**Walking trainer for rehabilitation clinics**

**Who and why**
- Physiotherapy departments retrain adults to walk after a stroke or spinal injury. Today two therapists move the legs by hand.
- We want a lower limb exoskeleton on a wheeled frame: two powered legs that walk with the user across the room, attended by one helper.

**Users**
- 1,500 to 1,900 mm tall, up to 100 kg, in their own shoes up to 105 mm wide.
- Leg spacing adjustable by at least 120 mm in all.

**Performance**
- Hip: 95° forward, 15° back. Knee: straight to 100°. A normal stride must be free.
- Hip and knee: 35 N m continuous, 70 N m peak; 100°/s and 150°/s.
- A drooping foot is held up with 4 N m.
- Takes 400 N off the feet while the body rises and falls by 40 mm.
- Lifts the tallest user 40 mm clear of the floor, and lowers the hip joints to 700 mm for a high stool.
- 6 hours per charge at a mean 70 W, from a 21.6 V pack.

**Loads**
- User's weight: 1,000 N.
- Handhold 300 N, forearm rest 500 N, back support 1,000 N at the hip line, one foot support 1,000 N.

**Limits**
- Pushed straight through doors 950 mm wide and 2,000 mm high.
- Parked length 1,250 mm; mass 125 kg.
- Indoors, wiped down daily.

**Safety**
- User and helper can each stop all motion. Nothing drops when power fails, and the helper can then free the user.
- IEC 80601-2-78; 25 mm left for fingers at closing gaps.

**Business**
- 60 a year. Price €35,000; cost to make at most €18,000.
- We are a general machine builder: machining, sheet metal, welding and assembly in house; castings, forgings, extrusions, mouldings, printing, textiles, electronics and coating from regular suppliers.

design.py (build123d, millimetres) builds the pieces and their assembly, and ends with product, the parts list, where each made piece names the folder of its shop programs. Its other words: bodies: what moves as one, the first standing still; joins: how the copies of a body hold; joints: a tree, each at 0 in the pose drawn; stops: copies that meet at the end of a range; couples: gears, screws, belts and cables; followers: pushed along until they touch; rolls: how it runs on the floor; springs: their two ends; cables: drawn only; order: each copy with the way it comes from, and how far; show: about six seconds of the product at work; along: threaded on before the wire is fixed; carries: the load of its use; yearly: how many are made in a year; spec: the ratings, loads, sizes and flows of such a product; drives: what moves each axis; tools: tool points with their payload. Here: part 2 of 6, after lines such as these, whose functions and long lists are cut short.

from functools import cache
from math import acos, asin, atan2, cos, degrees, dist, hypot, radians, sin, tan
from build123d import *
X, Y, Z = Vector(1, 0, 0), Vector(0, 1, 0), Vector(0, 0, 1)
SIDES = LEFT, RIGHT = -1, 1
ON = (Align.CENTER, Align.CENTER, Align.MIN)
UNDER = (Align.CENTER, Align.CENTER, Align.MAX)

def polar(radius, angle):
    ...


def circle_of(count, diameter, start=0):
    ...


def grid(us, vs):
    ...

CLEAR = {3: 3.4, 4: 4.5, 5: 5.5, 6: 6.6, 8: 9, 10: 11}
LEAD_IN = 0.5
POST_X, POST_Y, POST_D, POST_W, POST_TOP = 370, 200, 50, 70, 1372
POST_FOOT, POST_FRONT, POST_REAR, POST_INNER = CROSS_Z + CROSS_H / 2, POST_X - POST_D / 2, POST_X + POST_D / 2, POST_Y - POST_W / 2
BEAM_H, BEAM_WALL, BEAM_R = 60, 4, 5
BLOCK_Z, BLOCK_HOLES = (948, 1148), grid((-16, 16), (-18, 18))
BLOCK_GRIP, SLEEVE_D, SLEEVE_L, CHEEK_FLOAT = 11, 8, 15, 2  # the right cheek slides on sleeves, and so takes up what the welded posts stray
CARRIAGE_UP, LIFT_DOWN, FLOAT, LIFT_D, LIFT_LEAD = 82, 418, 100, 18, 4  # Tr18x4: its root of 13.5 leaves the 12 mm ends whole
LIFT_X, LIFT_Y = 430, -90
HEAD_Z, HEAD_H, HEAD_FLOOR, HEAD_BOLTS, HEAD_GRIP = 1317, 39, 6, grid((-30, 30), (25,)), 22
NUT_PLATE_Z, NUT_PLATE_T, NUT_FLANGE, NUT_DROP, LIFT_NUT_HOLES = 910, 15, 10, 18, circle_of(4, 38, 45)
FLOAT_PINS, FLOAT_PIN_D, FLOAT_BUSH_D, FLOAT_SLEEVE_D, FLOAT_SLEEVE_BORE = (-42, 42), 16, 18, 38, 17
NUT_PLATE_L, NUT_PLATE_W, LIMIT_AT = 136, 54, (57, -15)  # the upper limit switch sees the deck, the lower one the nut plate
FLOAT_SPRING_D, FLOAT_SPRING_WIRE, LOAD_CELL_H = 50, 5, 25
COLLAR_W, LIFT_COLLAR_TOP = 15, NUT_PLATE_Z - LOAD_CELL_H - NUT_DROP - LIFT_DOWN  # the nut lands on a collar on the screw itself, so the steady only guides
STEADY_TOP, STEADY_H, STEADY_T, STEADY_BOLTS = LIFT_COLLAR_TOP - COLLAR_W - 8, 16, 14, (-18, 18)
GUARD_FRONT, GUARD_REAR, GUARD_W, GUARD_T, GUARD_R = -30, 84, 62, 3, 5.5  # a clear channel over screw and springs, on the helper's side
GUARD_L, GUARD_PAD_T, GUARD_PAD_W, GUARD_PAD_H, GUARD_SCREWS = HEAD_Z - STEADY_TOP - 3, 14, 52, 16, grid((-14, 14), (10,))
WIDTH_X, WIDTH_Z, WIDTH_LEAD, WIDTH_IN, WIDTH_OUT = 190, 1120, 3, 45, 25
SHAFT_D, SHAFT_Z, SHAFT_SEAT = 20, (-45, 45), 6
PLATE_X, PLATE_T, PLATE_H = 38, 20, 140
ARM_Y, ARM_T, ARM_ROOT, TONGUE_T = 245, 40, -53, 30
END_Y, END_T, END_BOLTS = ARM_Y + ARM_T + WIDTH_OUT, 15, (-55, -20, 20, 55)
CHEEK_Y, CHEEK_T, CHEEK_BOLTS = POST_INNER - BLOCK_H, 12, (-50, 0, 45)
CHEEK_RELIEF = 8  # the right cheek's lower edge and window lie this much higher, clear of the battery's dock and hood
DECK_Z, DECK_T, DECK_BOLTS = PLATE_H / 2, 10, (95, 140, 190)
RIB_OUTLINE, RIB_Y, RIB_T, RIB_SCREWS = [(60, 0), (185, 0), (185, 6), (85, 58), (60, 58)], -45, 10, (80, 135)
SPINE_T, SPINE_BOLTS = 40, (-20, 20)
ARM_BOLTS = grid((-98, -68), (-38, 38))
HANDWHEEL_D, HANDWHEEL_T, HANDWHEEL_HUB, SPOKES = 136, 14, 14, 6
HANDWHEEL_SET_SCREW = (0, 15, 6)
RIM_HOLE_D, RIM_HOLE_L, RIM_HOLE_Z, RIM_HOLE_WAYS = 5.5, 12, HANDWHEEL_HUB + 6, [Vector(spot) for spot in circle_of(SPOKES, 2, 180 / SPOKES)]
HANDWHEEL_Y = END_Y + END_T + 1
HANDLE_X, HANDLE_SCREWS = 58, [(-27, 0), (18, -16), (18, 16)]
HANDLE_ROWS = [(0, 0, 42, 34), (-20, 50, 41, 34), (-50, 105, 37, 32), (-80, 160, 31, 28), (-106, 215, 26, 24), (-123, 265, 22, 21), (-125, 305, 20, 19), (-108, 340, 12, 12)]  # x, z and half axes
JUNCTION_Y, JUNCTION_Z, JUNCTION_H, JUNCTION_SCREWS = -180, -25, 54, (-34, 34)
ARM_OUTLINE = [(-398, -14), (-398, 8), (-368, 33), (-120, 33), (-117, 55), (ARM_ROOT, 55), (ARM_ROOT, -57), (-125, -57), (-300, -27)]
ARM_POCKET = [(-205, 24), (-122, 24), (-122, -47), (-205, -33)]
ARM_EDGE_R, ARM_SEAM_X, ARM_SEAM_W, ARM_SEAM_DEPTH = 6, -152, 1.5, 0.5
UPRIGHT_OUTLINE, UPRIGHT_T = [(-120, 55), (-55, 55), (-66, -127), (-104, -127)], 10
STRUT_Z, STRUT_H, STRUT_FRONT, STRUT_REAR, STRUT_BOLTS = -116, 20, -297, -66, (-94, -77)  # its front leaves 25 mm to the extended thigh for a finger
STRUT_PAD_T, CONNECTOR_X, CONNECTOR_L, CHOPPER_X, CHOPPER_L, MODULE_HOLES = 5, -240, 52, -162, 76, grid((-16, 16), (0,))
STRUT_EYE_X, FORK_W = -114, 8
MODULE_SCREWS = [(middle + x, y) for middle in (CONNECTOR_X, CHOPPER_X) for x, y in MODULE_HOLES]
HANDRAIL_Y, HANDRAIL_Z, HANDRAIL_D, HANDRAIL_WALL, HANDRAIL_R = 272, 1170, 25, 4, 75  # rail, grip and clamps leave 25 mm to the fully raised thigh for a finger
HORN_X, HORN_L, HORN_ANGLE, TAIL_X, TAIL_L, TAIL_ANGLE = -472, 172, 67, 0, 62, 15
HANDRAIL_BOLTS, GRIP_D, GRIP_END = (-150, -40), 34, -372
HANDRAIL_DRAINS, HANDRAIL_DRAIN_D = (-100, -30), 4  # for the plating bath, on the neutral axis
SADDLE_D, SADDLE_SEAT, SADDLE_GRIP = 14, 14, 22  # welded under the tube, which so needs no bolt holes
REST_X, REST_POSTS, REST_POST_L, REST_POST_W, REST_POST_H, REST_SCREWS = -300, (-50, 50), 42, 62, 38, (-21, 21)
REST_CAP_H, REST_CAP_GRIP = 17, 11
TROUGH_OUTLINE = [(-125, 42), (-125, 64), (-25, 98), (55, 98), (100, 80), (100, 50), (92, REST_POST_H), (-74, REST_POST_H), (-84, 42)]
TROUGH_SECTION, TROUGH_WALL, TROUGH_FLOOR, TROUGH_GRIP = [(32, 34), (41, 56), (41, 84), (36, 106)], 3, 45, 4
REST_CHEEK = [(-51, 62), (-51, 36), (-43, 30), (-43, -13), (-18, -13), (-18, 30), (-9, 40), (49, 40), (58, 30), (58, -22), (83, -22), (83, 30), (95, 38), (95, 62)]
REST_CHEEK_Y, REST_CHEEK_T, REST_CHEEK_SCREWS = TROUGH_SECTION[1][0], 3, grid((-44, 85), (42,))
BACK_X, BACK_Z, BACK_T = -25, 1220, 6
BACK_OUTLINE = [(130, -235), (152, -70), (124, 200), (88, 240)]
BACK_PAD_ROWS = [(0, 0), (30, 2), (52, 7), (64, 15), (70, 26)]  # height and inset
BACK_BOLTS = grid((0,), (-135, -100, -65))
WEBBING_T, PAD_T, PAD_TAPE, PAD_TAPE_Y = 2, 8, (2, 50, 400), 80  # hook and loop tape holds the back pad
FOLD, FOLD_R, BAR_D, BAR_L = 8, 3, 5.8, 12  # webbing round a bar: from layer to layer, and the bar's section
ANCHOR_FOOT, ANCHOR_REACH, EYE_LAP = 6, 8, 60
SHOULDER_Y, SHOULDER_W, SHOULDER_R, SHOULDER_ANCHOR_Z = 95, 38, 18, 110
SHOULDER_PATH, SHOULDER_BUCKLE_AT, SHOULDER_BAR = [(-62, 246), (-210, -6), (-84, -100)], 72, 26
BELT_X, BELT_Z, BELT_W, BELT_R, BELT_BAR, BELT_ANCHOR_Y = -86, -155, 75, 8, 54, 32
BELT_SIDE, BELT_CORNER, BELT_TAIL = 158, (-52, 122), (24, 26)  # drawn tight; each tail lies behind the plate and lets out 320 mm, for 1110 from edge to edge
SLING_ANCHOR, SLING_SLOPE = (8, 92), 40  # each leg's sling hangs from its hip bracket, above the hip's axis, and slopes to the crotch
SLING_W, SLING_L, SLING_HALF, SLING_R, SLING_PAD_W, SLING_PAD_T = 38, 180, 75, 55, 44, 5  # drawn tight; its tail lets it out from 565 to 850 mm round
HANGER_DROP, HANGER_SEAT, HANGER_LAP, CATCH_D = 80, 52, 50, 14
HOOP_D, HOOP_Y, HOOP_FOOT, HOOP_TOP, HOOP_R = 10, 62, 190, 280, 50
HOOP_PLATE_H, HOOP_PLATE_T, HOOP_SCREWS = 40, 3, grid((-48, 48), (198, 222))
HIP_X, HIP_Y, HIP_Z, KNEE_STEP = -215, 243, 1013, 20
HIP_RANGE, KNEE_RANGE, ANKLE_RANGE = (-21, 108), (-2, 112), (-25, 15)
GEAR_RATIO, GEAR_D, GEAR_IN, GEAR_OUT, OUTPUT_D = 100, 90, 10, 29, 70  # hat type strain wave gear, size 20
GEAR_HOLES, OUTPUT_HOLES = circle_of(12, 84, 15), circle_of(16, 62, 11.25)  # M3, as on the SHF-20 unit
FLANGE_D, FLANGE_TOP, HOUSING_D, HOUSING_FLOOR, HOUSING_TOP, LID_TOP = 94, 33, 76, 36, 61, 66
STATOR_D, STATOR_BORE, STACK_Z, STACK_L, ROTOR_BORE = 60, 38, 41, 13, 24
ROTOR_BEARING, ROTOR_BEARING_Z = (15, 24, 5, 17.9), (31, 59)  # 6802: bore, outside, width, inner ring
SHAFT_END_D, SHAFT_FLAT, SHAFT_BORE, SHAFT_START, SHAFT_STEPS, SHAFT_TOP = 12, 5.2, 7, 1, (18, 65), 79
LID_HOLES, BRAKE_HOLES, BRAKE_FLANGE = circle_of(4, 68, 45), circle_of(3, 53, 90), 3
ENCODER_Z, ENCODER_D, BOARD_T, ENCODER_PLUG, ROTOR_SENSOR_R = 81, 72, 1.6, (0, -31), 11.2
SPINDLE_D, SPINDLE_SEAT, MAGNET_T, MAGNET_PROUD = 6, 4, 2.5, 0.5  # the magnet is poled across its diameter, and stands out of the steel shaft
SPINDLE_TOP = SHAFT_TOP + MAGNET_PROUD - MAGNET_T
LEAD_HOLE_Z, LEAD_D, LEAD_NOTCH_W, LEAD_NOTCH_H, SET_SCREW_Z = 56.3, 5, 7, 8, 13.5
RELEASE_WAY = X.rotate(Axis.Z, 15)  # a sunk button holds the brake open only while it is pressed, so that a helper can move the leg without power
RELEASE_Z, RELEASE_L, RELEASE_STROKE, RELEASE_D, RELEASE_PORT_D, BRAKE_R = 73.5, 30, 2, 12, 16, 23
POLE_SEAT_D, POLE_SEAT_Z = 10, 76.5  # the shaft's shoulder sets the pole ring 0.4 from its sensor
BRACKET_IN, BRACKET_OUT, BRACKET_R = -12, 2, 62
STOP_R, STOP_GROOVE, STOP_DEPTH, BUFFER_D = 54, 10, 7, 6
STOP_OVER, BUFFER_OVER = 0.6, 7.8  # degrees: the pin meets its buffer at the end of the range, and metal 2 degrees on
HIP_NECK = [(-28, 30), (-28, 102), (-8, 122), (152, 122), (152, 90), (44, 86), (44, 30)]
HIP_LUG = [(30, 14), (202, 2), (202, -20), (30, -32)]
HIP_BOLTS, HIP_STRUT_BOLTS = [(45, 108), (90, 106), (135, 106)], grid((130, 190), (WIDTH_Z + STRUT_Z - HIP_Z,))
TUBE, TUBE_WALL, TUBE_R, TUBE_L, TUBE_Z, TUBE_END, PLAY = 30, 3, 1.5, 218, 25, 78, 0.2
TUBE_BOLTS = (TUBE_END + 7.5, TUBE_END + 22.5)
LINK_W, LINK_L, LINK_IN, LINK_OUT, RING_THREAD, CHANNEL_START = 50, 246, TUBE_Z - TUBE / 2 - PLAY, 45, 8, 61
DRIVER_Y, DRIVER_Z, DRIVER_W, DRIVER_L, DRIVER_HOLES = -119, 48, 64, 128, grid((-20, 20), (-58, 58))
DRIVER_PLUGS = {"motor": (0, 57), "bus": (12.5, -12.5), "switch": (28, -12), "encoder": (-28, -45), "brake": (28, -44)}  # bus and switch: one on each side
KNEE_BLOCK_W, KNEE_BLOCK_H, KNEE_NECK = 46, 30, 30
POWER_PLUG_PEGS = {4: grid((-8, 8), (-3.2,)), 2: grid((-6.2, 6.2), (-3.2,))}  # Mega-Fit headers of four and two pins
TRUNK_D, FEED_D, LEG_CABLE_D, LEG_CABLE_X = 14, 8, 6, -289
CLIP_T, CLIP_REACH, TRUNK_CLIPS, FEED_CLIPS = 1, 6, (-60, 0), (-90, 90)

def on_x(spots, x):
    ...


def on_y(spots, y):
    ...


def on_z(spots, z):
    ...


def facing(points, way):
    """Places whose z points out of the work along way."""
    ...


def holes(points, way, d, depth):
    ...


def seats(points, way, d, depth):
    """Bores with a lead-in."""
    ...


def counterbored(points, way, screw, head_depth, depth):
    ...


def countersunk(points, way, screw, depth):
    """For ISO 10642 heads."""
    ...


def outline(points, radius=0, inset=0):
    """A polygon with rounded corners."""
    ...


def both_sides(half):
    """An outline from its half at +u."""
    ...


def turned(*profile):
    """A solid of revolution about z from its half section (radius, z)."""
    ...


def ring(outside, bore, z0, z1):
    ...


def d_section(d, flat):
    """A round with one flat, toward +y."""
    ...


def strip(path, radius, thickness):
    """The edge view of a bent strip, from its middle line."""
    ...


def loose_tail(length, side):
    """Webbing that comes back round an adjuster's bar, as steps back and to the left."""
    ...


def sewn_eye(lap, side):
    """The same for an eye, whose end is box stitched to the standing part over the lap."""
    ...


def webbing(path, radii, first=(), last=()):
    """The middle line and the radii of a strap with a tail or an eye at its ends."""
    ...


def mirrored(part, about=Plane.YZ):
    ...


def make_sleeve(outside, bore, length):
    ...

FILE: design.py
GUARD_PATH = [(x, s * (GUARD_W + GUARD_T) / 2) for s in SIDES for x in (GUARD_FRONT, GUARD_REAR + GUARD_T / 2)[::-s]]
GUARD_HOLES = [(GUARD_REAR + GUARD_T, y, s * ((HEAD_Z - STEADY_TOP) / 2 - z)) for s in SIDES for y, z in GUARD_SCREWS]


def make_screw_guard():
    """From the screw's axis, at half its height; the wide holes let it grow with heat."""
    with BuildPart() as guard:
        extrude(strip(GUARD_PATH, GUARD_R, GUARD_T), GUARD_L / 2, both=True)
        holes(GUARD_HOLES, X, CLEAR[6], GUARD_T)
    return guard.part


def make_nut_plate():
    with BuildPart() as plate:
        with BuildSketch():
            RectangleRounded(NUT_PLATE_L, NUT_PLATE_W, 8)
        extrude(amount=NUT_PLATE_T)
        seats([(0, 0, 0)], -Z, 26, NUT_PLATE_T)
        counterbored(on_z(LIFT_NUT_HOLES, NUT_PLATE_T), Z, 5, NUT_PLATE_T - NUT_FLANGE, NUT_PLATE_T)
        seats([(x, 0, 0) for x in FLOAT_PINS], -Z, FLOAT_BUSH_D, NUT_PLATE_T)
    return plate.part


FLOAT_SPRING_L = WIDTH_Z + DECK_Z - NUT_PLATE_Z - NUT_PLATE_T
FLOAT_PIN_L = FLOAT_SPRING_L + NUT_PLATE_T + 1


@cache
def make_float_pin():
    """Hangs from the deck and slides through the nut plate, so that nothing rises above the deck."""
    with BuildPart() as pin:
        Cylinder(FLOAT_PIN_D / 2 - 0.01, FLOAT_PIN_L, align=UNDER)
        chamfer(pin.edges().filter_by(GeomType.CIRCLE), LEAD_IN)
        holes([(0, 0, 0)], Z, 8, 20)
        holes([(0, 0, -FLOAT_PIN_L)], -Z, 8, 20)
    return pin.part


def make_float_sleeve():
    """Guides a spring, and ends the carriage's float."""
    return make_sleeve(FLOAT_SLEEVE_D, FLOAT_SLEEVE_BORE, FLOAT_SPRING_L - FLOAT)


def make_float_spring():
    """The pair's preload bears the carriage; each mm that the lift goes on rising takes 6 N off the user's feet."""
    return make_sleeve(FLOAT_SPRING_D, FLOAT_SPRING_D - 2 * FLOAT_SPRING_WIRE, FLOAT_SPRING_L)


@cache
def make_lift_buffer():
    length = POST_TOP - BEAM_H - CARRIAGE_UP - WIDTH_Z - DECK_Z - DECK_T
    return turned((0, 18), (3, 18), (3, 0), (10, 0), (8, -length), (0, -length))


# ---------------------------------------------------------------- Carriage and width slide


def make_carriage_plate():
    """Lies in (y, z) of the carriage; its z runs rearward."""
    with BuildPart() as plate:
        with BuildSketch():
            RectangleRounded(2 * (END_Y + END_T), PLATE_H, 5)
            with Locations((-68, 0), (68, 0)):
                RectangleRounded(70, 70, 15, mode=Mode.SUBTRACT)
        extrude(amount=PLATE_T)
        holes(on_z(grid([s * (CHEEK_Y - CHEEK_T / 2) for s in SIDES], CHEEK_BOLTS) + grid([s * (END_Y + END_T / 2) for s in SIDES], END_BOLTS), 0), -Z, CLEAR[6], PLATE_T)
        holes(on_z(grid((-10, 10), SPINE_BOLTS), 0), -Z, CLEAR[8], PLATE_T)
        holes([(JUNCTION_Y, JUNCTION_Z + z, PLATE_T) for z in JUNCTION_SCREWS], Z, 4, 12)
        holes([(y, -DECK_Z, PLATE_T / 2) for y in FEED_CLIPS], -Y, 3, 9)
    return plate.part


def make_cheek(floats):
    front, rear, blocks, foot = PLATE_X + PLATE_T, POST_REAR - 2 - WIDTH_X, POST_X - WIDTH_X, BLOCK_Z[0] - WIDTH_Z - 30
    screws = [(blocks + x, z - WIDTH_Z + y, -CHEEK_T / 2) for z in BLOCK_Z for x, y in BLOCK_HOLES]
    relief = CHEEK_RELIEF if floats else 0
    with BuildPart() as cheek:
        with BuildSketch() as side:
            add(outline([(front, relief - 66), (blocks - 23, relief - 66), (blocks - 23, foot), (rear, foot), (rear, DECK_Z), (front, DECK_Z)]))
            fillet(side.vertices().group_by(Axis.X)[1], 8.5)  # clears the battery hood when the carriage is down
            with Locations((118, relief - 8)):
                RectangleRounded(50, 80, 15, mode=Mode.SUBTRACT)
        extrude(amount=CHEEK_T / 2, both=True)
        if floats:
            with Locations((blocks, 0, -CHEEK_T / 2)):
                Box(50, 600, CHEEK_FLOAT, align=ON, mode=Mode.SUBTRACT)
            holes(screws, -Z, SLEEVE_D, CHEEK_T)
        else:
            counterbored(screws, -Z, 5, CHEEK_T - BLOCK_GRIP, CHEEK_T)
        holes([(front, y, 0) for y in CHEEK_BOLTS], -X, 6, 20)
        holes([(x, DECK_Z, 0) for x in DECK_BOLTS[:2 if floats else 3]], Y, 6, 16)
    return cheek.part


def make_carriage_cheek():
    return make_cheek(False)


def make_floating_cheek():
    return make_cheek(True)


DECK_HOLES = grid(DECK_BOLTS, [s * (CHEEK_Y - CHEEK_T / 2) for s in SIDES])[:-1]


def make_carriage_deck():
    screw, front, rear, edge = LIFT_X - WIDTH_X, PLATE_X + PLATE_T, POST_REAR - 2 - WIDTH_X, CHEEK_Y + 4
    tongue = [(x, LIFT_Y + s * NUT_PLATE_W / 2) for s in SIDES for x in (rear, screw + NUT_PLATE_L / 2)[::-s]]  # runs inside the guard
    with BuildPart() as deck:
        extrude(outline([(10, -45), (front, -edge), (rear, -edge), *tongue, (rear, edge), (front, edge), (10, 45)], 8), DECK_T)
        holes(on_z(DECK_HOLES + [(HANDLE_X + x, y) for x, y in HANDLE_SCREWS] + grid(RIB_SCREWS, (RIB_Y,)), 0), -Z, CLEAR[6], DECK_T)
        holes([(screw, LIFT_Y, 0)], -Z, 24, DECK_T)
        holes([(screw + x, LIFT_Y, 0) for x in FLOAT_PINS], -Z, CLEAR[8], DECK_T)
    return deck.part


def make_deck_rib():
    with BuildPart() as rib:
        extrude(outline(RIB_OUTLINE, 3), RIB_T / 2, both=True)
        holes([(x, 0, 0) for x in RIB_SCREWS], -Y, 6, 16)
    return rib.part


@cache
def make_end_plate():
    with BuildPart() as plate:
        with BuildSketch() as side:
            Polygon((-30, -DECK_Z), (PLATE_X, -DECK_Z), (PLATE_X, DECK_Z), (-30, DECK_Z), align=None)
            fillet(side.vertices().group_by(Axis.X)[0], 16)
        extrude(amount=END_T)
        seats([(0, y, 0) for y in SHAFT_Z], -Z, SHAFT_D, SHAFT_SEAT)
        holes([(0, y, 0) for y in SHAFT_Z], -Z, CLEAR[8], END_T)
        seats([(0, 0, 0)], -Z, 12, END_T)
        holes([(PLATE_X, y, END_T / 2) for y in END_BOLTS], X, 6, 20)
    return plate.part


SPINE_FRONT = BACK_X + BACK_T - WIDTH_X


def make_spine():
    with BuildPart() as spine:
        with BuildSketch():
            add(outline([(SPINE_FRONT, -48), (-30, -62), (PLATE_X, -62), (PLATE_X, 62), (-30, 62), (SPINE_FRONT, 48)], 3))
            add(outline([(SPINE_FRONT + 28, -36), (-116, -42), (-116, 42), (SPINE_FRONT + 28, 36)], 12), mode=Mode.SUBTRACT)
            add(outline([(-100, -43), (-28, -48), (-28, 48), (-100, 43)], 12), mode=Mode.SUBTRACT)
        extrude(amount=SPINE_T / 2, both=True)
        seats([(0, y, SPINE_T / 2) for y in SHAFT_Z], Z, SHAFT_D + 0.2, SPINE_T)
        holes([(0, 0, SPINE_T / 2)], Z, 16, SPINE_T)
        holes(on_x(grid(SPINE_BOLTS, (-10, 10)), PLATE_X), X, 8, 22)
        holes([(SPINE_FRONT, BACK_Z + z - WIDTH_Z, 0) for _, z in BACK_BOLTS], -X, 8, 21)
    return spine.part


@cache
def make_width_shaft():
    half = END_Y + SHAFT_SEAT
    with BuildPart() as shaft:
        Cylinder(SHAFT_D / 2 - 0.01, 2 * half)
        chamfer(shaft.edges().filter_by(GeomType.CIRCLE), LEAD_IN)
        for s in SIDES:
            holes([(0, 0, s * half)], s * Z, 8, 20)
    return shaft.part


COLLAR_SCREW = (-15.4, COLLAR_W / 2)


@cache
def make_stop_collar(bore):
    with BuildPart() as collar:
        add(ring(40, bore, 0, COLLAR_W))
        with Locations((0, -15, 0)):
            Box(1.6, 14, COLLAR_W, align=ON, mode=Mode.SUBTRACT)
        holes([(20, *COLLAR_SCREW)], X, 10.4, 15)
        holes([(20, *COLLAR_SCREW)], X, CLEAR[6], 20)
        holes([(0, *COLLAR_SCREW)], X, 6, 20)
    return collar.part


def make_width_screw():
    """Its z points to the handwheel."""
    shoulder = END_Y - 1.2
    with BuildPart() as screw:
        add(turned((0, -END_Y - END_T), (5, -END_Y - END_T), (5, -shoulder), (7, -shoulder), (7, shoulder), (5, shoulder), (5, HANDWHEEL_Y), (0, HANDWHEEL_Y)))
        extrude(Plane.XY.offset(HANDWHEEL_Y) * d_section(9.98, 4), HANDWHEEL_HUB + HANDWHEEL_T)
    return screw.part


WIDTH_NUT_HOLES = grid((-17, 17), (0,))


@cache
def make_width_nut():
    with BuildPart() as nut:
        with BuildSketch():
            SlotOverall(44, 24)
        extrude(amount=6)
        Cylinder(10.95, 24, align=UNDER)
        Hole(7.05)
        holes(on_z(WIDTH_NUT_HOLES, 6), Z, CLEAR[4], 6)
    return nut.part


@cache
def make_slider():
    """Its z runs outboard from its inner face."""
    depth = TONGUE_T + ARM_T
    with BuildPart() as slider:
        extrude(outline([(-114, -52), (ARM_ROOT, -64), (30, -64), (30, 64), (ARM_ROOT, 64), (-114, 52)], 8), TONGUE_T)
        with BuildSketch(Plane.XY.offset(TONGUE_T)):
            add(outline([(ARM_ROOT + 2, -64), (30, -64), (30, 64), (ARM_ROOT + 2, 64)], 8))
        extrude(amount=ARM_T)
        for z, way in ((0, -Z), (depth, Z)):
            seats([(0, y, z) for y in SHAFT_Z], way, 23, depth)  # wrapped bushes 20 x 23
        holes([(0, 0, 0)], -Z, 22, depth)
        holes(on_z(WIDTH_NUT_HOLES, 0), -Z, 4, 14)
        counterbored(on_z(ARM_BOLTS, 0), -Z, 8, 9, TONGUE_T)
    return slider.part


def make_handwheel():
    top = HANDWHEEL_HUB + HANDWHEEL_T
    with BuildPart() as wheel:
        Cylinder(15, HANDWHEEL_HUB, align=ON)
        with Locations((0, 0, HANDWHEEL_HUB)):
            Cylinder(HANDWHEEL_D / 2, HANDWHEEL_T, align=ON)
        fillet(wheel.edges().group_by(Axis.Z)[-1], 3)
        with BuildSketch(Plane.XY.offset(top)) as windows:
            Circle(HANDWHEEL_D / 2 - 9)
            Circle(33, mode=Mode.SUBTRACT)
            with PolarLocations(HANDWHEEL_D / 4, SPOKES):
                Rectangle(HANDWHEEL_D / 2, 9, mode=Mode.SUBTRACT)
            fillet(windows.vertices(), 7)
        extrude(amount=-HANDWHEEL_T, mode=Mode.SUBTRACT)
        holes(on_z(circle_of(SPOKES, 46), top), Z, 11, HANDWHEEL_T)
        holes(on_z(circle_of(SPOKES, HANDWHEEL_D - 20), top), Z, 6, HANDWHEEL_T)
        for way in RIM_HOLE_WAYS:
            holes([way * HANDWHEEL_D / 2 + Z * RIM_HOLE_Z], way, RIM_HOLE_D, RIM_HOLE_L)
        seats([(0, 0, 0)], -Z, 10, top)
        holes([HANDWHEEL_SET_SCREW], Y, 5, 15)
    return wheel.part


def make_guide_handle():
    """The helper steers by it."""
    with BuildPart() as handle:
        for x, z, a, b in HANDLE_ROWS:
            with BuildSketch(Plane((x, 0, z))):
                Ellipse(a + 0.5, b)
        loft()
        for x, z, a, b in HANDLE_ROWS[1:-1]:
            with BuildSketch(Plane((x, 0, z))):
                Ellipse(a - 4, b - 4.5)
        loft(mode=Mode.SUBTRACT)
        holes([(-6, 0, 0)], -Z, 20, 56)  # lets the powder out
        holes(on_z(HANDLE_SCREWS, 0), -Z, 7, 14)
    return handle.part


def make_junction_box():
    with BuildPart() as box:
        Box(50, JUNCTION_H, 44, align=ON)
        fillet(box.edges().filter_by(Axis.Z), 5)
        Box(16, 80, 3, align=ON)
        holes([(0, y, 3) for y in JUNCTION_SCREWS], Z, CLEAR[4], 3)
    return box.part


# ---------------------------------------------------------------- Side arms, handrails and forearm rests
# Arm, upright and strut lie in (x, z) of the carriage; their z runs outboard, the arm's from its inner face.


def from_hip(spots):
    return [(HIP_X + x - WIDTH_X, HIP_Z + y - WIDTH_Z) for x, y in spots]


ARM_TOP = ARM_OUTLINE[2][1]


@cache
def make_left_side_arm():
    with BuildPart() as arm:
        extrude(outline(ARM_OUTLINE, 9), ARM_T)
        fillet(arm.edges().group_by(Axis.Z)[-1], ARM_EDGE_R)
        extrude(outline(ARM_POCKET, 9), ARM_T - 8, mode=Mode.SUBTRACT)
        with Locations((ARM_SEAM_X, 0, ARM_T)):
            Box(ARM_SEAM_W, 120, ARM_SEAM_DEPTH, align=UNDER, mode=Mode.SUBTRACT)
        holes(on_z(ARM_BOLTS, 0), -Z, 8, ARM_T)
        holes(on_z(from_hip(HIP_BOLTS), 0), -Z, 8, 21)
        saddles = [Vector(x - WIDTH_X, ARM_TOP, HANDRAIL_Y - ARM_Y) for x in HANDRAIL_BOLTS]
        holes(saddles, Y, SADDLE_D + 0.5, SADDLE_SEAT)
        counterbored([saddle - Y * 80 for saddle in saddles], -Y, 8, 80 - SADDLE_SEAT - SADDLE_GRIP, 80)
    return arm.part


def make_right_side_arm():
    return mirrored(make_left_side_arm())


@cache
def make_upright():
    with BuildPart() as upright:
        extrude(outline(UPRIGHT_OUTLINE, 6), UPRIGHT_T / 2, both=True)
        holes(on_z(ARM_BOLTS, UPRIGHT_T / 2), Z, CLEAR[8], UPRIGHT_T)
        holes([(x, STRUT_Z, UPRIGHT_T / 2) for x in STRUT_BOLTS], Z, CLEAR[6], UPRIGHT_T)
    return upright.part


def cable_fork(plane, width):
    """Open to the front, so that the leg's lead is laid in with its plugs on."""
    with BuildSketch(plane) as fork:
        with Locations((LEG_CABLE_X - 10, 0)):
            SlotCenterToCenter(20, width)
    extrude(fork.sketch, STRUT_H, both=True, mode=Mode.SUBTRACT)


@cache
def make_strut():
    with BuildPart() as strut:
        with BuildSketch(Plane.YZ.offset(STRUT_FRONT)):
            Rectangle(STRUT_H, ARM_T)
        extrude(amount=STRUT_REAR - STRUT_FRONT)
        holes([(x, 0, ARM_T / 2) for x, _ in from_hip(HIP_STRUT_BOLTS)] + [(STRUT_EYE_X, 0, ARM_T / 2)], Z, CLEAR[6], ARM_T)
        holes([(x, 0, ARM_T / 2) for x in STRUT_BOLTS], Z, 6, 16)
        holes(on_y(MODULE_SCREWS, STRUT_H / 2), Y, CLEAR[4], STRUT_H)
        cable_fork(Plane.XZ, FORK_W)
    return strut.part


@cache
def make_strut_pad():
    with BuildPart() as pad:
        extrude(outline([(STRUT_FRONT, -ARM_T / 2), (-110, -ARM_T / 2), (-110, ARM_T / 2), (STRUT_FRONT, ARM_T / 2)], 3), STRUT_PAD_T)
        holes(on_z(MODULE_SCREWS, 0), -Z, 5, STRUT_PAD_T)
        cable_fork(Plane.XY, LEG_CABLE_D + 0.5)
    return pad.part


def make_strut_module(length, height, boss):
    with BuildPart() as module:
        Box(length, 36, height, align=ON)
        fillet(module.edges().filter_by(Axis.Y), 5)
        for s in SIDES:
            with Locations(*facing([(0, s * 18, height / 2)], s * Y)):
                add(ring(boss, boss - 12, 0, 3))
        holes(on_z(MODULE_HOLES, 0), -Z, 4, 14)
    return module.part


@cache
def make_leg_connector():
    return make_strut_module(CONNECTOR_L, 50, 36)


@cache
def make_braking_chopper():
    return make_strut_module(CHOPPER_L, 40, 24)


HORN_WAY, TAIL_WAY = (-X).rotate(Axis.Y, HORN_ANGLE), X.rotate(Axis.Y, -TAIL_ANGLE)
HORN_TIP, TAIL_TIP = X * HORN_X + HORN_WAY * HORN_L, X * TAIL_X + TAIL_WAY * TAIL_L


@cache
def make_handrail():
    with BuildPart() as rail:
        with BuildLine():
            FilletPolyline(HORN_TIP, X * HORN_X, X * TAIL_X, TAIL_TIP, radius=HANDRAIL_R)
        with BuildSketch(Plane(HORN_TIP, z_dir=HORN_WAY)):
            Circle(HANDRAIL_D / 2)
            Circle(HANDRAIL_D / 2 - HANDRAIL_WALL, mode=Mode.SUBTRACT)
        sweep()
        holes([(x, HANDRAIL_D / 2, 0) for x in HANDRAIL_DRAINS], Y, HANDRAIL_DRAIN_D, HANDRAIL_D)
    return rail.part


@cache
def make_grip():
    with BuildPart() as grip:
        with BuildLine():
            FilletPolyline(HORN_TIP, X * HORN_X, X * GRIP_END, radius=HANDRAIL_R)
        with BuildSketch(Plane(HORN_TIP, z_dir=HORN_WAY)):
            Circle(GRIP_D / 2)
            Circle(HANDRAIL_D / 2 + 0.03, mode=Mode.SUBTRACT)
        sweep()
    return grip.part


@cache
def make_tube_plug(d, height):
    r = HANDRAIL_D / 2 - HANDRAIL_WALL + 0.25
    return turned((0, -14), (r - 1, -14), (r, -12), (r, 0), (d / 2, 0), (d / 2, 0.5 * height), (0.4 * d, 0.85 * height), (0.2 * d, height), (0, height))


def make_user_stop_switch():
    """Sits in the left horn's end, under the thumb."""
    r = HANDRAIL_D / 2 - HANDRAIL_WALL - 0.05
    return turned((0, -30), (r - 1, -30), (r, -28), (r, 0), (GRIP_D / 2, 0), (GRIP_D / 2, 7), (14, 10), (10, 10), (10, 7), (9, 7), (9, 12), (5, 14), (0, 14))


def make_cable_plug():
    with BuildPart() as plug:
        add(make_tube_plug(HANDRAIL_D, 4))
        Hole(2.5)
    return plug.part


SADDLE_FOOT = WIDTH_Z + ARM_TOP - SADDLE_SEAT - HANDRAIL_Z
SADDLE_L = -HANDRAIL_D / 2 - SADDLE_FOOT


def make_saddle():
    return make_sleeve(SADDLE_D, 8, SADDLE_L)


@cache
def make_rest_post():
    with BuildPart() as post:
        with BuildSketch(Plane.YZ):
            add(outline(both_sides([(REST_POST_W / 2, 0.5), (REST_POST_W / 2, REST_POST_H)]), 1))
            Circle(HANDRAIL_D / 2, mode=Mode.SUBTRACT)
        extrude(amount=REST_POST_L / 2, both=True)
        holes([(0, y, 0.5) for y in REST_SCREWS], -Z, 5, 18)
        holes([(x, 0, REST_POST_H) for x in (-11, 11)], Z, 5, 15)
    return post.part


@cache
def make_rest_cap():
    with BuildPart() as cap:
        with BuildSketch(Plane.YZ):
            add(outline(both_sides([(REST_POST_W / 2, -REST_CAP_H), (REST_POST_W / 2, -0.5)]), 2))
            Circle(HANDRAIL_D / 2, mode=Mode.SUBTRACT)
        extrude(amount=REST_POST_L / 2, both=True)
        counterbored([(0, y, -REST_CAP_H) for y in REST_SCREWS], -Z, 5, REST_CAP_H - REST_CAP_GRIP, REST_CAP_H)
    return cap.part


TROUGH_SCREWS = [(post + x, 0) for post in REST_POSTS for x in (-11, 11)]


@cache
def make_forearm_trough():
    with BuildPart() as trough:
        extrude(Plane.XZ * outline(TROUGH_OUTLINE, 5), 50, both=True)
        extrude(Plane.YZ * outline(both_sides(TROUGH_SECTION), 6), 130, both=True, mode=Mode.INTERSECT)
        with BuildSketch(Plane.YZ) as hollow:
            add(outline(both_sides(TROUGH_SECTION), inset=TROUGH_WALL))
            Rectangle(100, 2 * TROUGH_FLOOR, mode=Mode.SUBTRACT)
            fillet(hollow.vertices(), 3)
        extrude(amount=130, both=True, mode=Mode.SUBTRACT)
        with BuildSketch(Plane.XZ):  # curved slots for a forearm strap
            SlotArc(Edge.make_three_point_arc((-34, 74), (22, 68), (78, 74)), 4)
        extrude(amount=50, both=True, mode=Mode.SUBTRACT)
        for s in SIDES:  # bosses for the cheeks
            with Locations(*facing(on_y(REST_CHEEK_SCREWS, s * REST_CHEEK_Y), s * Y)):
                Cylinder(3.9, 8, align=UNDER)
            holes(on_y(REST_CHEEK_SCREWS, s * REST_CHEEK_Y), s * Y, 2.8, 12)
        with BuildSketch(Plane.XY.offset(REST_POST_H)):  # cored between the posts
            RectangleRounded(56, 58, 4)
        extrude(amount=TROUGH_FLOOR - TROUGH_WALL - REST_POST_H, mode=Mode.SUBTRACT)
        counterbored(on_z(TROUGH_SCREWS, TROUGH_FLOOR), Z, 5, TROUGH_FLOOR - REST_POST_H - TROUGH_GRIP, 20)
    return trough.part


@cache
def make_rest_cheek():
    """Covers part of the clamps."""
    with BuildPart() as cheek:
        extrude(outline(REST_CHEEK, 3), REST_CHEEK_T / 2, both=True)
        holes(on_z(REST_CHEEK_SCREWS, REST_CHEEK_T / 2), Z, 4, REST_CHEEK_T)
    return cheek.part


@cache
def make_forearm_pad():
    with BuildPart() as pad:
        extrude(outline([(-120, -21), (84, -21), (84, 21), (-120, 21)], 8), PAD_T)
    return pad.part


# ---------------------------------------------------------------- Back and harness

# Each anchor lies behind the back plate, with x along its strap: the shoulders' and the belt's.
ANCHORS = [Plane((BACK_T, s * y, z), x_dir=way or s * Y, z_dir=X).location for y, z, way in ((SHOULDER_Y, SHOULDER_ANCHOR_Z, Z), (BELT_ANCHOR_Y, BELT_Z, None)) for s in SIDES]
ANCHOR_SCREWS = [anchor * Pos(0, s * (width / 2 + ANCHOR_REACH), 0) for anchor, width in zip(ANCHORS, [SHOULDER_W] * 2 + [BELT_W] * 2) for s in SIDES]
SLING_ANCHOR_HOLES = [(SLING_ANCHOR[0] + s * (SLING_W / 2 + ANCHOR_REACH), SLING_ANCHOR[1]) for s in SIDES]
BEHIND, PAST_BAR = BACK_T + WEBBING_T / 2, (BAR_L + FOLD - BAR_D) / 2
SHOULDER_WAY = (Vector(SHOULDER_PATH[1]) - Vector(SHOULDER_PATH[0])).normalized()


def down_chest(length):
    return tuple(Vector(SHOULDER_PATH[0]) + SHOULDER_WAY * (SHOULDER_BUCKLE_AT + length))[:2]


SHOULDER_TAB_PATH = webbing([(BEHIND, SHOULDER_ANCHOR_Z - PAST_BAR), (BEHIND, SHOULDER_PATH[0][1]), SHOULDER_PATH[0], down_chest(FOLD / 2 - SHOULDER_BAR)], [5, SHOULDER_R], sewn_eye(EYE_LAP, 1), loose_tail(40, -1))
SHOULDER_STRAP_PATH = webbing([down_chest(SHOULDER_BAR - FOLD / 2), *SHOULDER_PATH[1:], (SHOULDER_PATH[2][0], BELT_Z - BELT_W / 2)], [SHOULDER_R] * 2, loose_tail(170, 1))

# The hanger is a sewn ring, drawn from its anchor: inboard and up. The sling lies in its sloping side.
HANGER_TIP, HANGER_WAY = Vector(1.5 * WEBBING_T + 0.1, -HANGER_DROP), Y.rotate(Axis.Z, -SLING_SLOPE)
HANGER_PATH = [(WEBBING_T / 2, -BAR_L - HANGER_LAP), (WEBBING_T / 2, PAST_BAR), (WEBBING_T / 2 + FOLD, PAST_BAR), (WEBBING_T / 2 + FOLD, -PAST_BAR),
               tuple(HANGER_TIP + HANGER_WAY * HANGER_SEAT)[:2], tuple(HANGER_TIP)[:2], (HANGER_TIP.X, -BAR_L / 2)], FOLD_R
SLING_START = HANGER_TIP + HANGER_WAY * (HANGER_SEAT - 4 - SLING_W / 2) + Z.cross(HANGER_WAY) * WEBBING_T

# The sling is drawn from the hanger: x down its slope and y rearward, with the buckle in front.
SLING_BARS = [SLING_L / 2 + s * (SHOULDER_BAR - FOLD / 2) for s in SIDES]
SLING_PATH = webbing([(SLING_BARS[0], -SLING_HALF), (0, -SLING_HALF), (0, SLING_HALF), (SLING_L, SLING_HALF), (SLING_L, -SLING_HALF), (SLING_BARS[1], -SLING_HALF),
                      (SLING_BARS[1], -SLING_HALF - FOLD), (SLING_L + FOLD, -SLING_HALF - FOLD), (SLING_L + FOLD, SLING_HALF + FOLD), (SLING_R, SLING_HALF + FOLD)],
                     [SLING_R] * 4 + [FOLD_R] * 2 + [SLING_R + FOLD] * 2, loose_tail(40, -1))
SLING_PAD_IN = (WEBBING_T + SLING_PAD_T) / 2
SLING_PAD_PATH = [(x, s * (SLING_HALF - SLING_PAD_IN)) for s in SIDES for x in (SLING_R, SLING_L - SLING_PAD_IN)[::-s]], SLING_R - SLING_PAD_IN
BELT_PATH = webbing([(BEHIND, BELT_ANCHOR_Y - PAST_BAR), (BEHIND, BELT_SIDE), (BELT_CORNER[0], BELT_SIDE), (BELT_X, BELT_CORNER[1]), *[(BELT_X - x, BELT_BAR - PAST_BAR) for x in (0, FOLD)],
                     (BELT_X - FOLD, BELT_CORNER[1] + 3), (BELT_CORNER[0] - 3, BELT_SIDE + FOLD), (BELT_TAIL[0], BELT_SIDE + FOLD), BELT_TAIL],
                    [BELT_R] * 3 + [FOLD_R] * 2 + [BELT_R + FOLD] * 3, sewn_eye(BELT_W + 15, 1))


def make_back_plate():
    with BuildPart() as plate:
        extrude(Plane.YZ * outline(both_sides(BACK_OUTLINE), 36), BACK_T)
        holes(on_x(BACK_BOLTS, 0), -X, CLEAR[8], BACK_T)
        holes([screw.position for screw in ANCHOR_SCREWS], X, 6, BACK_T)
        holes(on_x(HOOP_SCREWS, 0), -X, 5, BACK_T)
    return plate.part


def make_back_pad():
    front = -BACK_PAD_ROWS[-1][0]
    with BuildPart() as pad:
        loft([Plane.YZ.offset(-height) * outline(both_sides(BACK_OUTLINE), 36 - inset / 2, inset) for height, inset in BACK_PAD_ROWS], ruled=True)
        for y in (-48, 48):  # quilting
            extrude(outline([(front - 1, y - 6), (front + 5, y - 1), (front + 5, y + 1), (front - 1, y + 6)]), 250, both=True, mode=Mode.SUBTRACT)
        for z in (-110, -60):
            extrude(Plane.XZ * outline([(front - 1, z - 6), (front + 4, z - 1), (front + 4, z + 1), (front - 1, z + 6)]), 170, both=True, mode=Mode.SUBTRACT)
        with Locations(*facing(on_x(BACK_BOLTS, 0), -X)):  # room for heads
            Cone(9, 8, 6, align=ON, mode=Mode.SUBTRACT)
    return pad.part


def make_back_hoop():
    with BuildPart() as hoop:
        with BuildLine(Plane.YZ):
            FilletPolyline(*both_sides([(HOOP_Y, HOOP_FOOT), (HOOP_Y, HOOP_TOP)]), radius=HOOP_R)
        with BuildSketch(Plane((0, HOOP_Y, HOOP_FOOT))):
            Circle(HOOP_D / 2)
        sweep()
    return hoop.part


def make_hoop_plate():
    with BuildPart() as plate:
        extrude(Plane.YZ * outline(both_sides([(HOOP_Y + HOOP_D, HOOP_FOOT), (HOOP_Y + HOOP_D, HOOP_FOOT + HOOP_PLATE_H)]), 4), HOOP_PLATE_T)
        holes(on_x(HOOP_SCREWS, 0), -X, CLEAR[5], HOOP_PLATE_T)
    return plate.part


@cache
def make_pad_tape():
    with BuildPart() as tape:
        Box(*PAD_TAPE, align=(Align.MAX, Align.CENTER, Align.CENTER))
    return tape.part

@cache
def make_webbing_anchor(width):
    """A bridge, round whose bar a strap's eye is sewn."""
    feet = [(0, s * (width / 2 + ANCHOR_REACH), 0) for s in SIDES]
    with BuildPart() as anchor:
        with BuildSketch():
            SlotOverall(width + 2 * ANCHOR_REACH + 14, 14, rotation=90)
            Rectangle(14, width + 1, mode=Mode.SUBTRACT)
        extrude(amount=FOLD + 1)
        with BuildSketch(Plane.XZ), Locations((0, (WEBBING_T + FOLD) / 2)):
            SlotOverall(BAR_L, BAR_D)
        extrude(amount=width / 2 + 1, both=True)
        counterbored([Vector(foot) + Z * (FOLD + 1) for foot in feet], Z, 6, FOLD + 1 - ANCHOR_FOOT, FOLD + 1)
    return anchor.part


def make_strap(plane, path, width, thickness=WEBBING_T):
    with BuildPart() as strap:
        extrude(plane * strip(*path, thickness), width / 2, both=True)
    return strap.part


@cache
def make_shoulder_tab():
    return make_strap(Plane.XZ, SHOULDER_TAB_PATH, SHOULDER_W)


@cache
def make_shoulder_strap():
    return make_strap(Plane.XZ, SHOULDER_STRAP_PATH, SHOULDER_W)


@cache
def make_waist_belt():
    return make_strap(Plane.XY, BELT_PATH, BELT_W)


@cache
def make_sling_hanger():
    return make_strap(Plane.XY, HANGER_PATH, SLING_W)


@cache
def make_seat_sling():
    return make_strap(Plane.XY, SLING_PATH, SLING_W)


@cache
def make_sling_pad():
    return make_strap(Plane.XY, SLING_PAD_PATH, SLING_PAD_W, SLING_PAD_T)


@cache
def make_shoulder_buckle():
    """From the middle of the strap under it, which runs along x."""
    with BuildPart() as buckle:
        with BuildSketch(Plane.XY.offset(-WEBBING_T / 2)):
            RectangleRounded(2 * SHOULDER_BAR + 12, SHOULDER_W + 10, 4)
            with Locations(*[(s * (SHOULDER_BAR + 4.5), 0) for s in SIDES]):
                Rectangle(20, SHOULDER_W + 1, mode=Mode.SUBTRACT)
        extrude(amount=FOLD + 4)
        with Locations(*[(s * SHOULDER_BAR, 0, FOLD / 2) for s in SIDES]):  # the adjusters' bars
            Cylinder(BAR_D / 2, SHOULDER_W + 2, rotation=(90, 0, 0))
    return buckle.part


@cache
def make_sling_buckle():
    """It opens only while both catches are pressed, and not under load."""
    with BuildPart() as buckle:
        add(make_shoulder_buckle())
        with Locations(*[(0, s * (SLING_W / 2 + 2), 1) for s in SIDES]):
            Cylinder(CATCH_D / 2, FOLD, align=ON)
    return buckle.part


def make_belt_buckle():
    """Each half of the belt runs round an adjuster's bar; it opens only while both catches are pressed, and leaves the slings shut."""
    edge, top, bar = BELT_BAR + 8, BELT_W / 2 + 7, -(WEBBING_T + FOLD) / 2
    with BuildPart() as buckle:
        extrude(Plane.YZ * outline(both_sides([(edge, -top), (edge, top)]), 3), -12)
        chamfer(buckle.edges().group_by(Axis.X)[0], 2)
        with BuildSketch(Plane.YZ), Locations(*[(s * (BELT_BAR + 1.5), 0) for s in SIDES]):
            Rectangle(20, BELT_W + 1)
        extrude(amount=-12, mode=Mode.SUBTRACT)
        with BuildSketch(), Locations(*[(bar, s * BELT_BAR) for s in SIDES]):
            SlotOverall(BAR_L, BAR_D, rotation=90)
        extrude(amount=BELT_W / 2 + 1, both=True)
        with Locations(*facing([(-2, 0, s * (top - 3)) for s in SIDES], -X)):
            Cylinder(CATCH_D / 2, 7, align=ON)
    return buckle.part


# ---------------------------------------------------------------- Joint drive


@cache
def make_flexspline():
    """The hat, with the outer ring of the crossed roller bearing."""
    with BuildPart() as hat:
        add(turned((24.8, 1), (25.2, 1), (25.2, 26), (35.05, 26), (35.05, 23.05), (39.05, 19), (35.05, 14.95), (35.05, 13), (38.5, 13), (38.5, GEAR_IN), (GEAR_D / 2 - 0.01, GEAR_IN),
                   (GEAR_D / 2 - 0.01, GEAR_OUT), (37.2, GEAR_OUT), (37.2, GEAR_OUT - 0.8), (35.8, GEAR_OUT - 0.8), (35.8, GEAR_OUT), (33, GEAR_OUT), (33, 27), (24.8, 27)))
        holes(on_z(GEAR_HOLES, GEAR_OUT), Z, CLEAR[3], GEAR_OUT)
    return hat.part


@cache
def make_circular_spline():
    """With the inner ring and the rollers of the crossed roller bearing."""
    r = OUTPUT_D / 2 - 0.01
    with BuildPart() as spline:
        add(turned((25.3, 0), (26.3, 0), (26.3, 0.8), (27.7, 0.8), (27.7, 0), (r, 0), (r, 15), (39, 19), (r, 23), (r, 25.5), (27, 25.5), (27, 9), (25.3, 9)))
        holes(on_z(OUTPUT_HOLES, 0), -Z, 3, 7)
    return spline.part


@cache
def make_wave_generator():
    with BuildPart() as generator:
        add(turned((0, SHAFT_START), (24.75, SHAFT_START), (24.75, 9), (11, 9), (11, SHAFT_STEPS[0]), (0, SHAFT_STEPS[0])))
        extrude(d_section(SHAFT_END_D, SHAFT_FLAT + 0.02), SHAFT_STEPS[0], mode=Mode.SUBTRACT)
        holes([(0, 11, SET_SCREW_Z)], Y, 3, 7)
    return generator.part


@cache
def make_lip_seal():
    return turned((38.5, 0), (38.5, 3), (37.3, 3), (37.3, 1), (36.2, 1), (35.6, 2.6), (34.9, 2.2), (35.6, 0))


@cache
def make_travel_switch():
    return turned((0, 0), (2.5, 0), (2.5, 26), (1.8, 27), (1.8, 36), (0, 36))


@cache
def make_drive_housing():
    gear, stator, seat, c = GEAR_D / 2, STATOR_D / 2, ROTOR_BEARING[1] / 2, LEAD_IN
    body = HOUSING_D / 2 - 0.06
    with BuildPart() as housing:
        add(turned((10.5, GEAR_OUT), (gear, GEAR_OUT), (gear, GEAR_OUT - 2 + c), (gear + c, GEAR_OUT - 2), (FLANGE_D / 2, GEAR_OUT - 2), (FLANGE_D / 2, FLANGE_TOP), (body, FLANGE_TOP),
                   (body, HOUSING_TOP - c), (body - c, HOUSING_TOP), (stator + c, HOUSING_TOP), (stator, HOUSING_TOP - c), (stator, STACK_Z), (stator - 1, STACK_Z), (stator - 1, HOUSING_FLOOR),
                   (seat + c, HOUSING_FLOOR), (seat, HOUSING_FLOOR - c), (seat, ROTOR_BEARING_Z[0]), (10.5, ROTOR_BEARING_Z[0])))
        holes(on_z(GEAR_HOLES, FLANGE_TOP), Z, CLEAR[3], FLANGE_TOP - GEAR_OUT)
        holes(on_z(LID_HOLES, HOUSING_TOP), Z, 3, 10)
        with Locations((0, -(HOUSING_D + STATOR_D) / 4, HOUSING_TOP)):  # open to the lid, so that the motor's lead is laid in with its plug on
            Box(LEAD_NOTCH_W, 12, LEAD_NOTCH_H, align=UNDER, mode=Mode.SUBTRACT)
    return housing.part


@cache
def make_lead_bush():
    with BuildPart() as bush:
        Box(LEAD_NOTCH_W + 0.3, 6, LEAD_NOTCH_H, align=UNDER)
        holes([(0, 3, LEAD_HOLE_Z - HOUSING_TOP)], Y, LEAD_D + 0.1, 6)
    return bush.part


@cache
def make_drive_lid():
    spigot, seat, foot, c = STATOR_D / 2 - 0.015, ROTOR_BEARING[1] / 2 + 0.015, ROTOR_BEARING_Z[1], LEAD_IN
    with BuildPart() as lid:
        add(turned((seat + c, foot), (spigot - c, foot), (spigot, foot + c), (spigot, HOUSING_TOP), (HOUSING_D / 2 - 0.25, HOUSING_TOP), (HOUSING_D / 2 - 0.25, LID_TOP - c),
                   (HOUSING_D / 2 - 0.75, LID_TOP), (10.5, LID_TOP), (10.5, foot + 5.5), (seat, foot + 5.5), (seat, foot + c)))
        holes(on_z(LID_HOLES, LID_TOP), Z, CLEAR[3], LID_TOP - HOUSING_TOP)
        holes(on_z(BRAKE_HOLES, LID_TOP), Z, 3, LID_TOP - foot)
    return lid.part


@cache
def make_stator():
    a, b, z0, z1 = STATOR_BORE / 2, STATOR_D / 2 - 0.02, STACK_Z, STACK_Z + STACK_L
    return turned((a, z0), (a + 1, z0), (a + 2, z0 - 4), (b - 3, z0 - 4), (b - 2, z0), (b - 0.5, z0), (b, z0 + 0.5), (b, z1), (b - 2, z1), (b - 3, z1 + 4), (a + 2, z1 + 4), (a + 1, z1), (a, z1))


@cache
def make_rotor():
    a, b, z0, z1 = ROTOR_BORE / 2, STATOR_BORE / 2 - 0.5, STACK_Z - 1, STACK_Z + STACK_L + 1
    return turned((a, z0 + LEAD_IN), (a + LEAD_IN, z0), (b, z0), (b, z1), (a, z1))


@cache
def make_rotor_shaft():
    end, journal, hub, c = SHAFT_END_D / 2 - 0.015, ROTOR_BEARING[0] / 2, ROTOR_BORE / 2 - 0.02, LEAD_IN
    (low, high), seat = SHAFT_STEPS, POLE_SEAT_D / 2 - 0.015
    with BuildPart() as shaft:
        add(turned((SHAFT_BORE / 2, SHAFT_START), (end - c, SHAFT_START), (end, SHAFT_START + c), (end, low), (journal - c, low), (journal, low + c), (journal, HOUSING_FLOOR), (8.75, HOUSING_FLOOR),
                   (8.75, STACK_Z - 3), (13.5, STACK_Z - 3), (13.5, STACK_Z - 1), (hub, STACK_Z - 1), (hub, STACK_Z + STACK_L + 1), (hub - c, STACK_Z + STACK_L + 1.5), (8.75, STACK_Z + STACK_L + 1.5),
                   (8.75, ROTOR_BEARING_Z[1]), (journal, ROTOR_BEARING_Z[1]), (journal, high - c), (journal - c, high), (end, high), (end, POLE_SEAT_Z), (seat, POLE_SEAT_Z),
                   (seat, SHAFT_TOP - 0.3), (seat - 0.3, SHAFT_TOP), (SHAFT_BORE / 2, SHAFT_TOP)))
        with Locations((0, SHAFT_FLAT, low - 10), (0, SHAFT_FLAT, high + 11)):  # flats for the wave generator and the brake disc
            Box(SHAFT_END_D, 2, 20, align=(Align.CENTER, Align.MIN, Align.CENTER), mode=Mode.SUBTRACT)
    return shaft.part


RELEASE_HOLE = RELEASE_WAY * BRAKE_R + Z * (RELEASE_Z - LID_TOP)


@cache
def make_brake():
    with BuildPart() as brake:
        add(turned((10.5, 0), (30, 0), (30, BRAKE_FLANGE), (BRAKE_R, BRAKE_FLANGE), (BRAKE_R, 11), (10.5, 11), (10.5, 4.1), (20, 4.1), (20, 1.9), (10.5, 1.9)))
        holes(on_z(BRAKE_HOLES, BRAKE_FLANGE), Z, CLEAR[3], BRAKE_FLANGE)
        holes([RELEASE_HOLE], RELEASE_WAY, 4.06, 12)
        holes([RELEASE_HOLE - RELEASE_WAY * 3], RELEASE_WAY, 5.6, 2 + RELEASE_STROKE)
    return brake.part


@cache
def make_release_button():
    """From the brake's rim; its wedge and return spring lie inside the brake."""
    r = RELEASE_D / 2
    return turned((0, -9.5), (2, -9.5), (2, -5), (2.7, -5), (2.7, -3), (2, -3), (2, RELEASE_L - 3), (r, RELEASE_L - 3), (r, RELEASE_L - 1), (r - 1, RELEASE_L), (0, RELEASE_L))


@cache
def make_brake_disc():
    with BuildPart() as disc:
        add(turned((0, 0), (9, 0), (9, 2), (19, 2), (19, 4), (9, 4), (9, 10), (0, 10)))
        extrude(d_section(SHAFT_END_D, SHAFT_FLAT + 0.02), 10, mode=Mode.SUBTRACT)
    return disc.part


@cache
def make_pole_ring():
    """Its fine poles' field dies away within 3 mm, and its steel hub screens it from the magnet in the middle."""
    bore, top = POLE_SEAT_D / 2 + 0.01, ENCODER_Z - 1.3
    return turned((bore, POLE_SEAT_Z + 0.3), (bore + 0.3, POLE_SEAT_Z), (8.5, POLE_SEAT_Z), (8.5, top - 1.7), (15, top - 1.7), (15, top), (bore, top))


@cache
def make_encoder_standoff():
    height = ENCODER_Z - LID_TOP - BRAKE_FLANGE
    with BuildPart() as standoff:
        with BuildSketch():
            RegularPolygon(2.5, 6, major_radius=False)
        extrude(amount=height)
        Cylinder(1.5, 8, align=UNDER)
        holes([(0, 0, height)], Z, 3, 7)
    return standoff.part


@cache
def make_encoder_spindle():
    r, top = SPINDLE_D / 2, SPINDLE_TOP
    with BuildPart() as spindle:
        add(turned((0, -SPINDLE_SEAT), (r - 0.4, -SPINDLE_SEAT), (r, 0.4 - SPINDLE_SEAT), (r, top), (0, top)))
        holes([(0, 0, -SPINDLE_SEAT)], -Z, 3, 11)
    return spindle.part


@cache
def make_encoder_board():
    with BuildPart() as board:
        Cylinder(ENCODER_D / 2, BOARD_T, align=ON)
        holes(on_z(BRAKE_HOLES, 0), -Z, 3.2, BOARD_T)
    return board.part


def make_board(w, h, spots, power_plugs, pins, fuses=()):
    with BuildPart() as board:
        with BuildSketch():
            RectangleRounded(w, h, 3)
        extrude(amount=BOARD_T)
        holes(on_z(spots, 0), -Z, 3.2, BOARD_T)
        holes([(x + u, y + v, 0) for x, y in power_plugs for u, v in POWER_PLUG_PEGS[pins]], -Z, 3, BOARD_T)
        for x, y in fuses:
            holes([(x, y, 0)], -Z, 2.4, BOARD_T)  # peg of an ATO fuse holder
    return board.part


@cache
def make_driver_board():
    return make_board(DRIVER_W, DRIVER_L, DRIVER_HOLES, both_sides([DRIVER_PLUGS["bus"]]), 2)


@cache
def make_thermal_pad():
    with BuildPart() as pad:
        Box(44, 26, DRIVER_Z - LINK_OUT, align=ON)
    return pad.part


# Where the stop pin stands at the ends of the range, as angles on a left bracket
HIP_ENDS, KNEE_ENDS = (-90 - HIP_RANGE[1], -90 - HIP_RANGE[0]), (-90 + KNEE_RANGE[0], -90 + KNEE_RANGE[1])


def beyond(ends, angle):
    return ends[0] - angle, ends[1] + angle


def arc_slot(radius, ends, width):
    with BuildSketch(mode=Mode.PRIVATE) as slot:
        SlotArc(Edge.make_three_point_arc(*[polar(radius, a) for a in (ends[0], sum(ends) / 2, ends[1])]), width)
    return slot.sketch


def output_seat(ends):
    """What each joint bracket has: the gear's pilot and bolt circle, the spindle's seat and the stop groove."""
    seats([(0, 0, BRACKET_OUT)], Z, OUTPUT_D, BRACKET_OUT)
    counterbored(on_z(OUTPUT_HOLES, BRACKET_IN), -Z, 3, 5.5, -BRACKET_IN)
    holes([(0, 0, 0)], Z, SPINDLE_D + 0.1, SPINDLE_SEAT)
    countersunk([(0, 0, BRACKET_IN)], -Z, 3, -BRACKET_IN)
    for over, width in ((STOP_OVER, STOP_GROOVE), (BUFFER_OVER, BUFFER_D)):
        extrude(Plane.XY.offset(BRACKET_OUT) * arc_slot(STOP_R, beyond(ends, over), width), STOP_DEPTH, dir=-Z, mode=Mode.SUBTRACT)


@cache
def make_left_hip_bracket():
    with BuildPart() as bracket:
        with BuildSketch(Plane.XY.offset(BRACKET_IN)) as side:
            Circle(BRACKET_R)
            add(outline(HIP_NECK))
            add(outline(HIP_LUG))
            fillet(side.vertices(), 9)
        extrude(amount=BRACKET_OUT - BRACKET_IN)
        output_seat(HIP_ENDS)
        holes(on_z(HIP_BOLTS, BRACKET_OUT), Z, CLEAR[8], BRACKET_OUT - BRACKET_IN)
        holes(on_z(HIP_STRUT_BOLTS + SLING_ANCHOR_HOLES, BRACKET_OUT), Z, 6, BRACKET_OUT - BRACKET_IN)
    return bracket.part


def make_right_hip_bracket():
    return mirrored(make_left_hip_bracket())


@cache
def make_left_knee_bracket():
    with BuildPart() as bracket:
        with BuildSketch(Plane.XY.offset(BRACKET_IN)) as side:
            Circle(BRACKET_R)
            Rectangle(KNEE_NECK - 0.1, TUBE_END + KNEE_BLOCK_H, align=(Align.CENTER, Align.MIN))
            fillet(side.vertices().group_by(Axis.Y)[-2], 16)
            fillet(side.vertices().group_by(Axis.Y)[-1], 3)
        extrude(amount=BRACKET_OUT - BRACKET_IN)
        output_seat(KNEE_ENDS)
        holes([(0, y, BRACKET_OUT) for y in TUBE_BOLTS], Z, 6, BRACKET_OUT - BRACKET_IN)
    return bracket.part


def make_right_knee_bracket():
    return mirrored(make_left_knee_bracket())
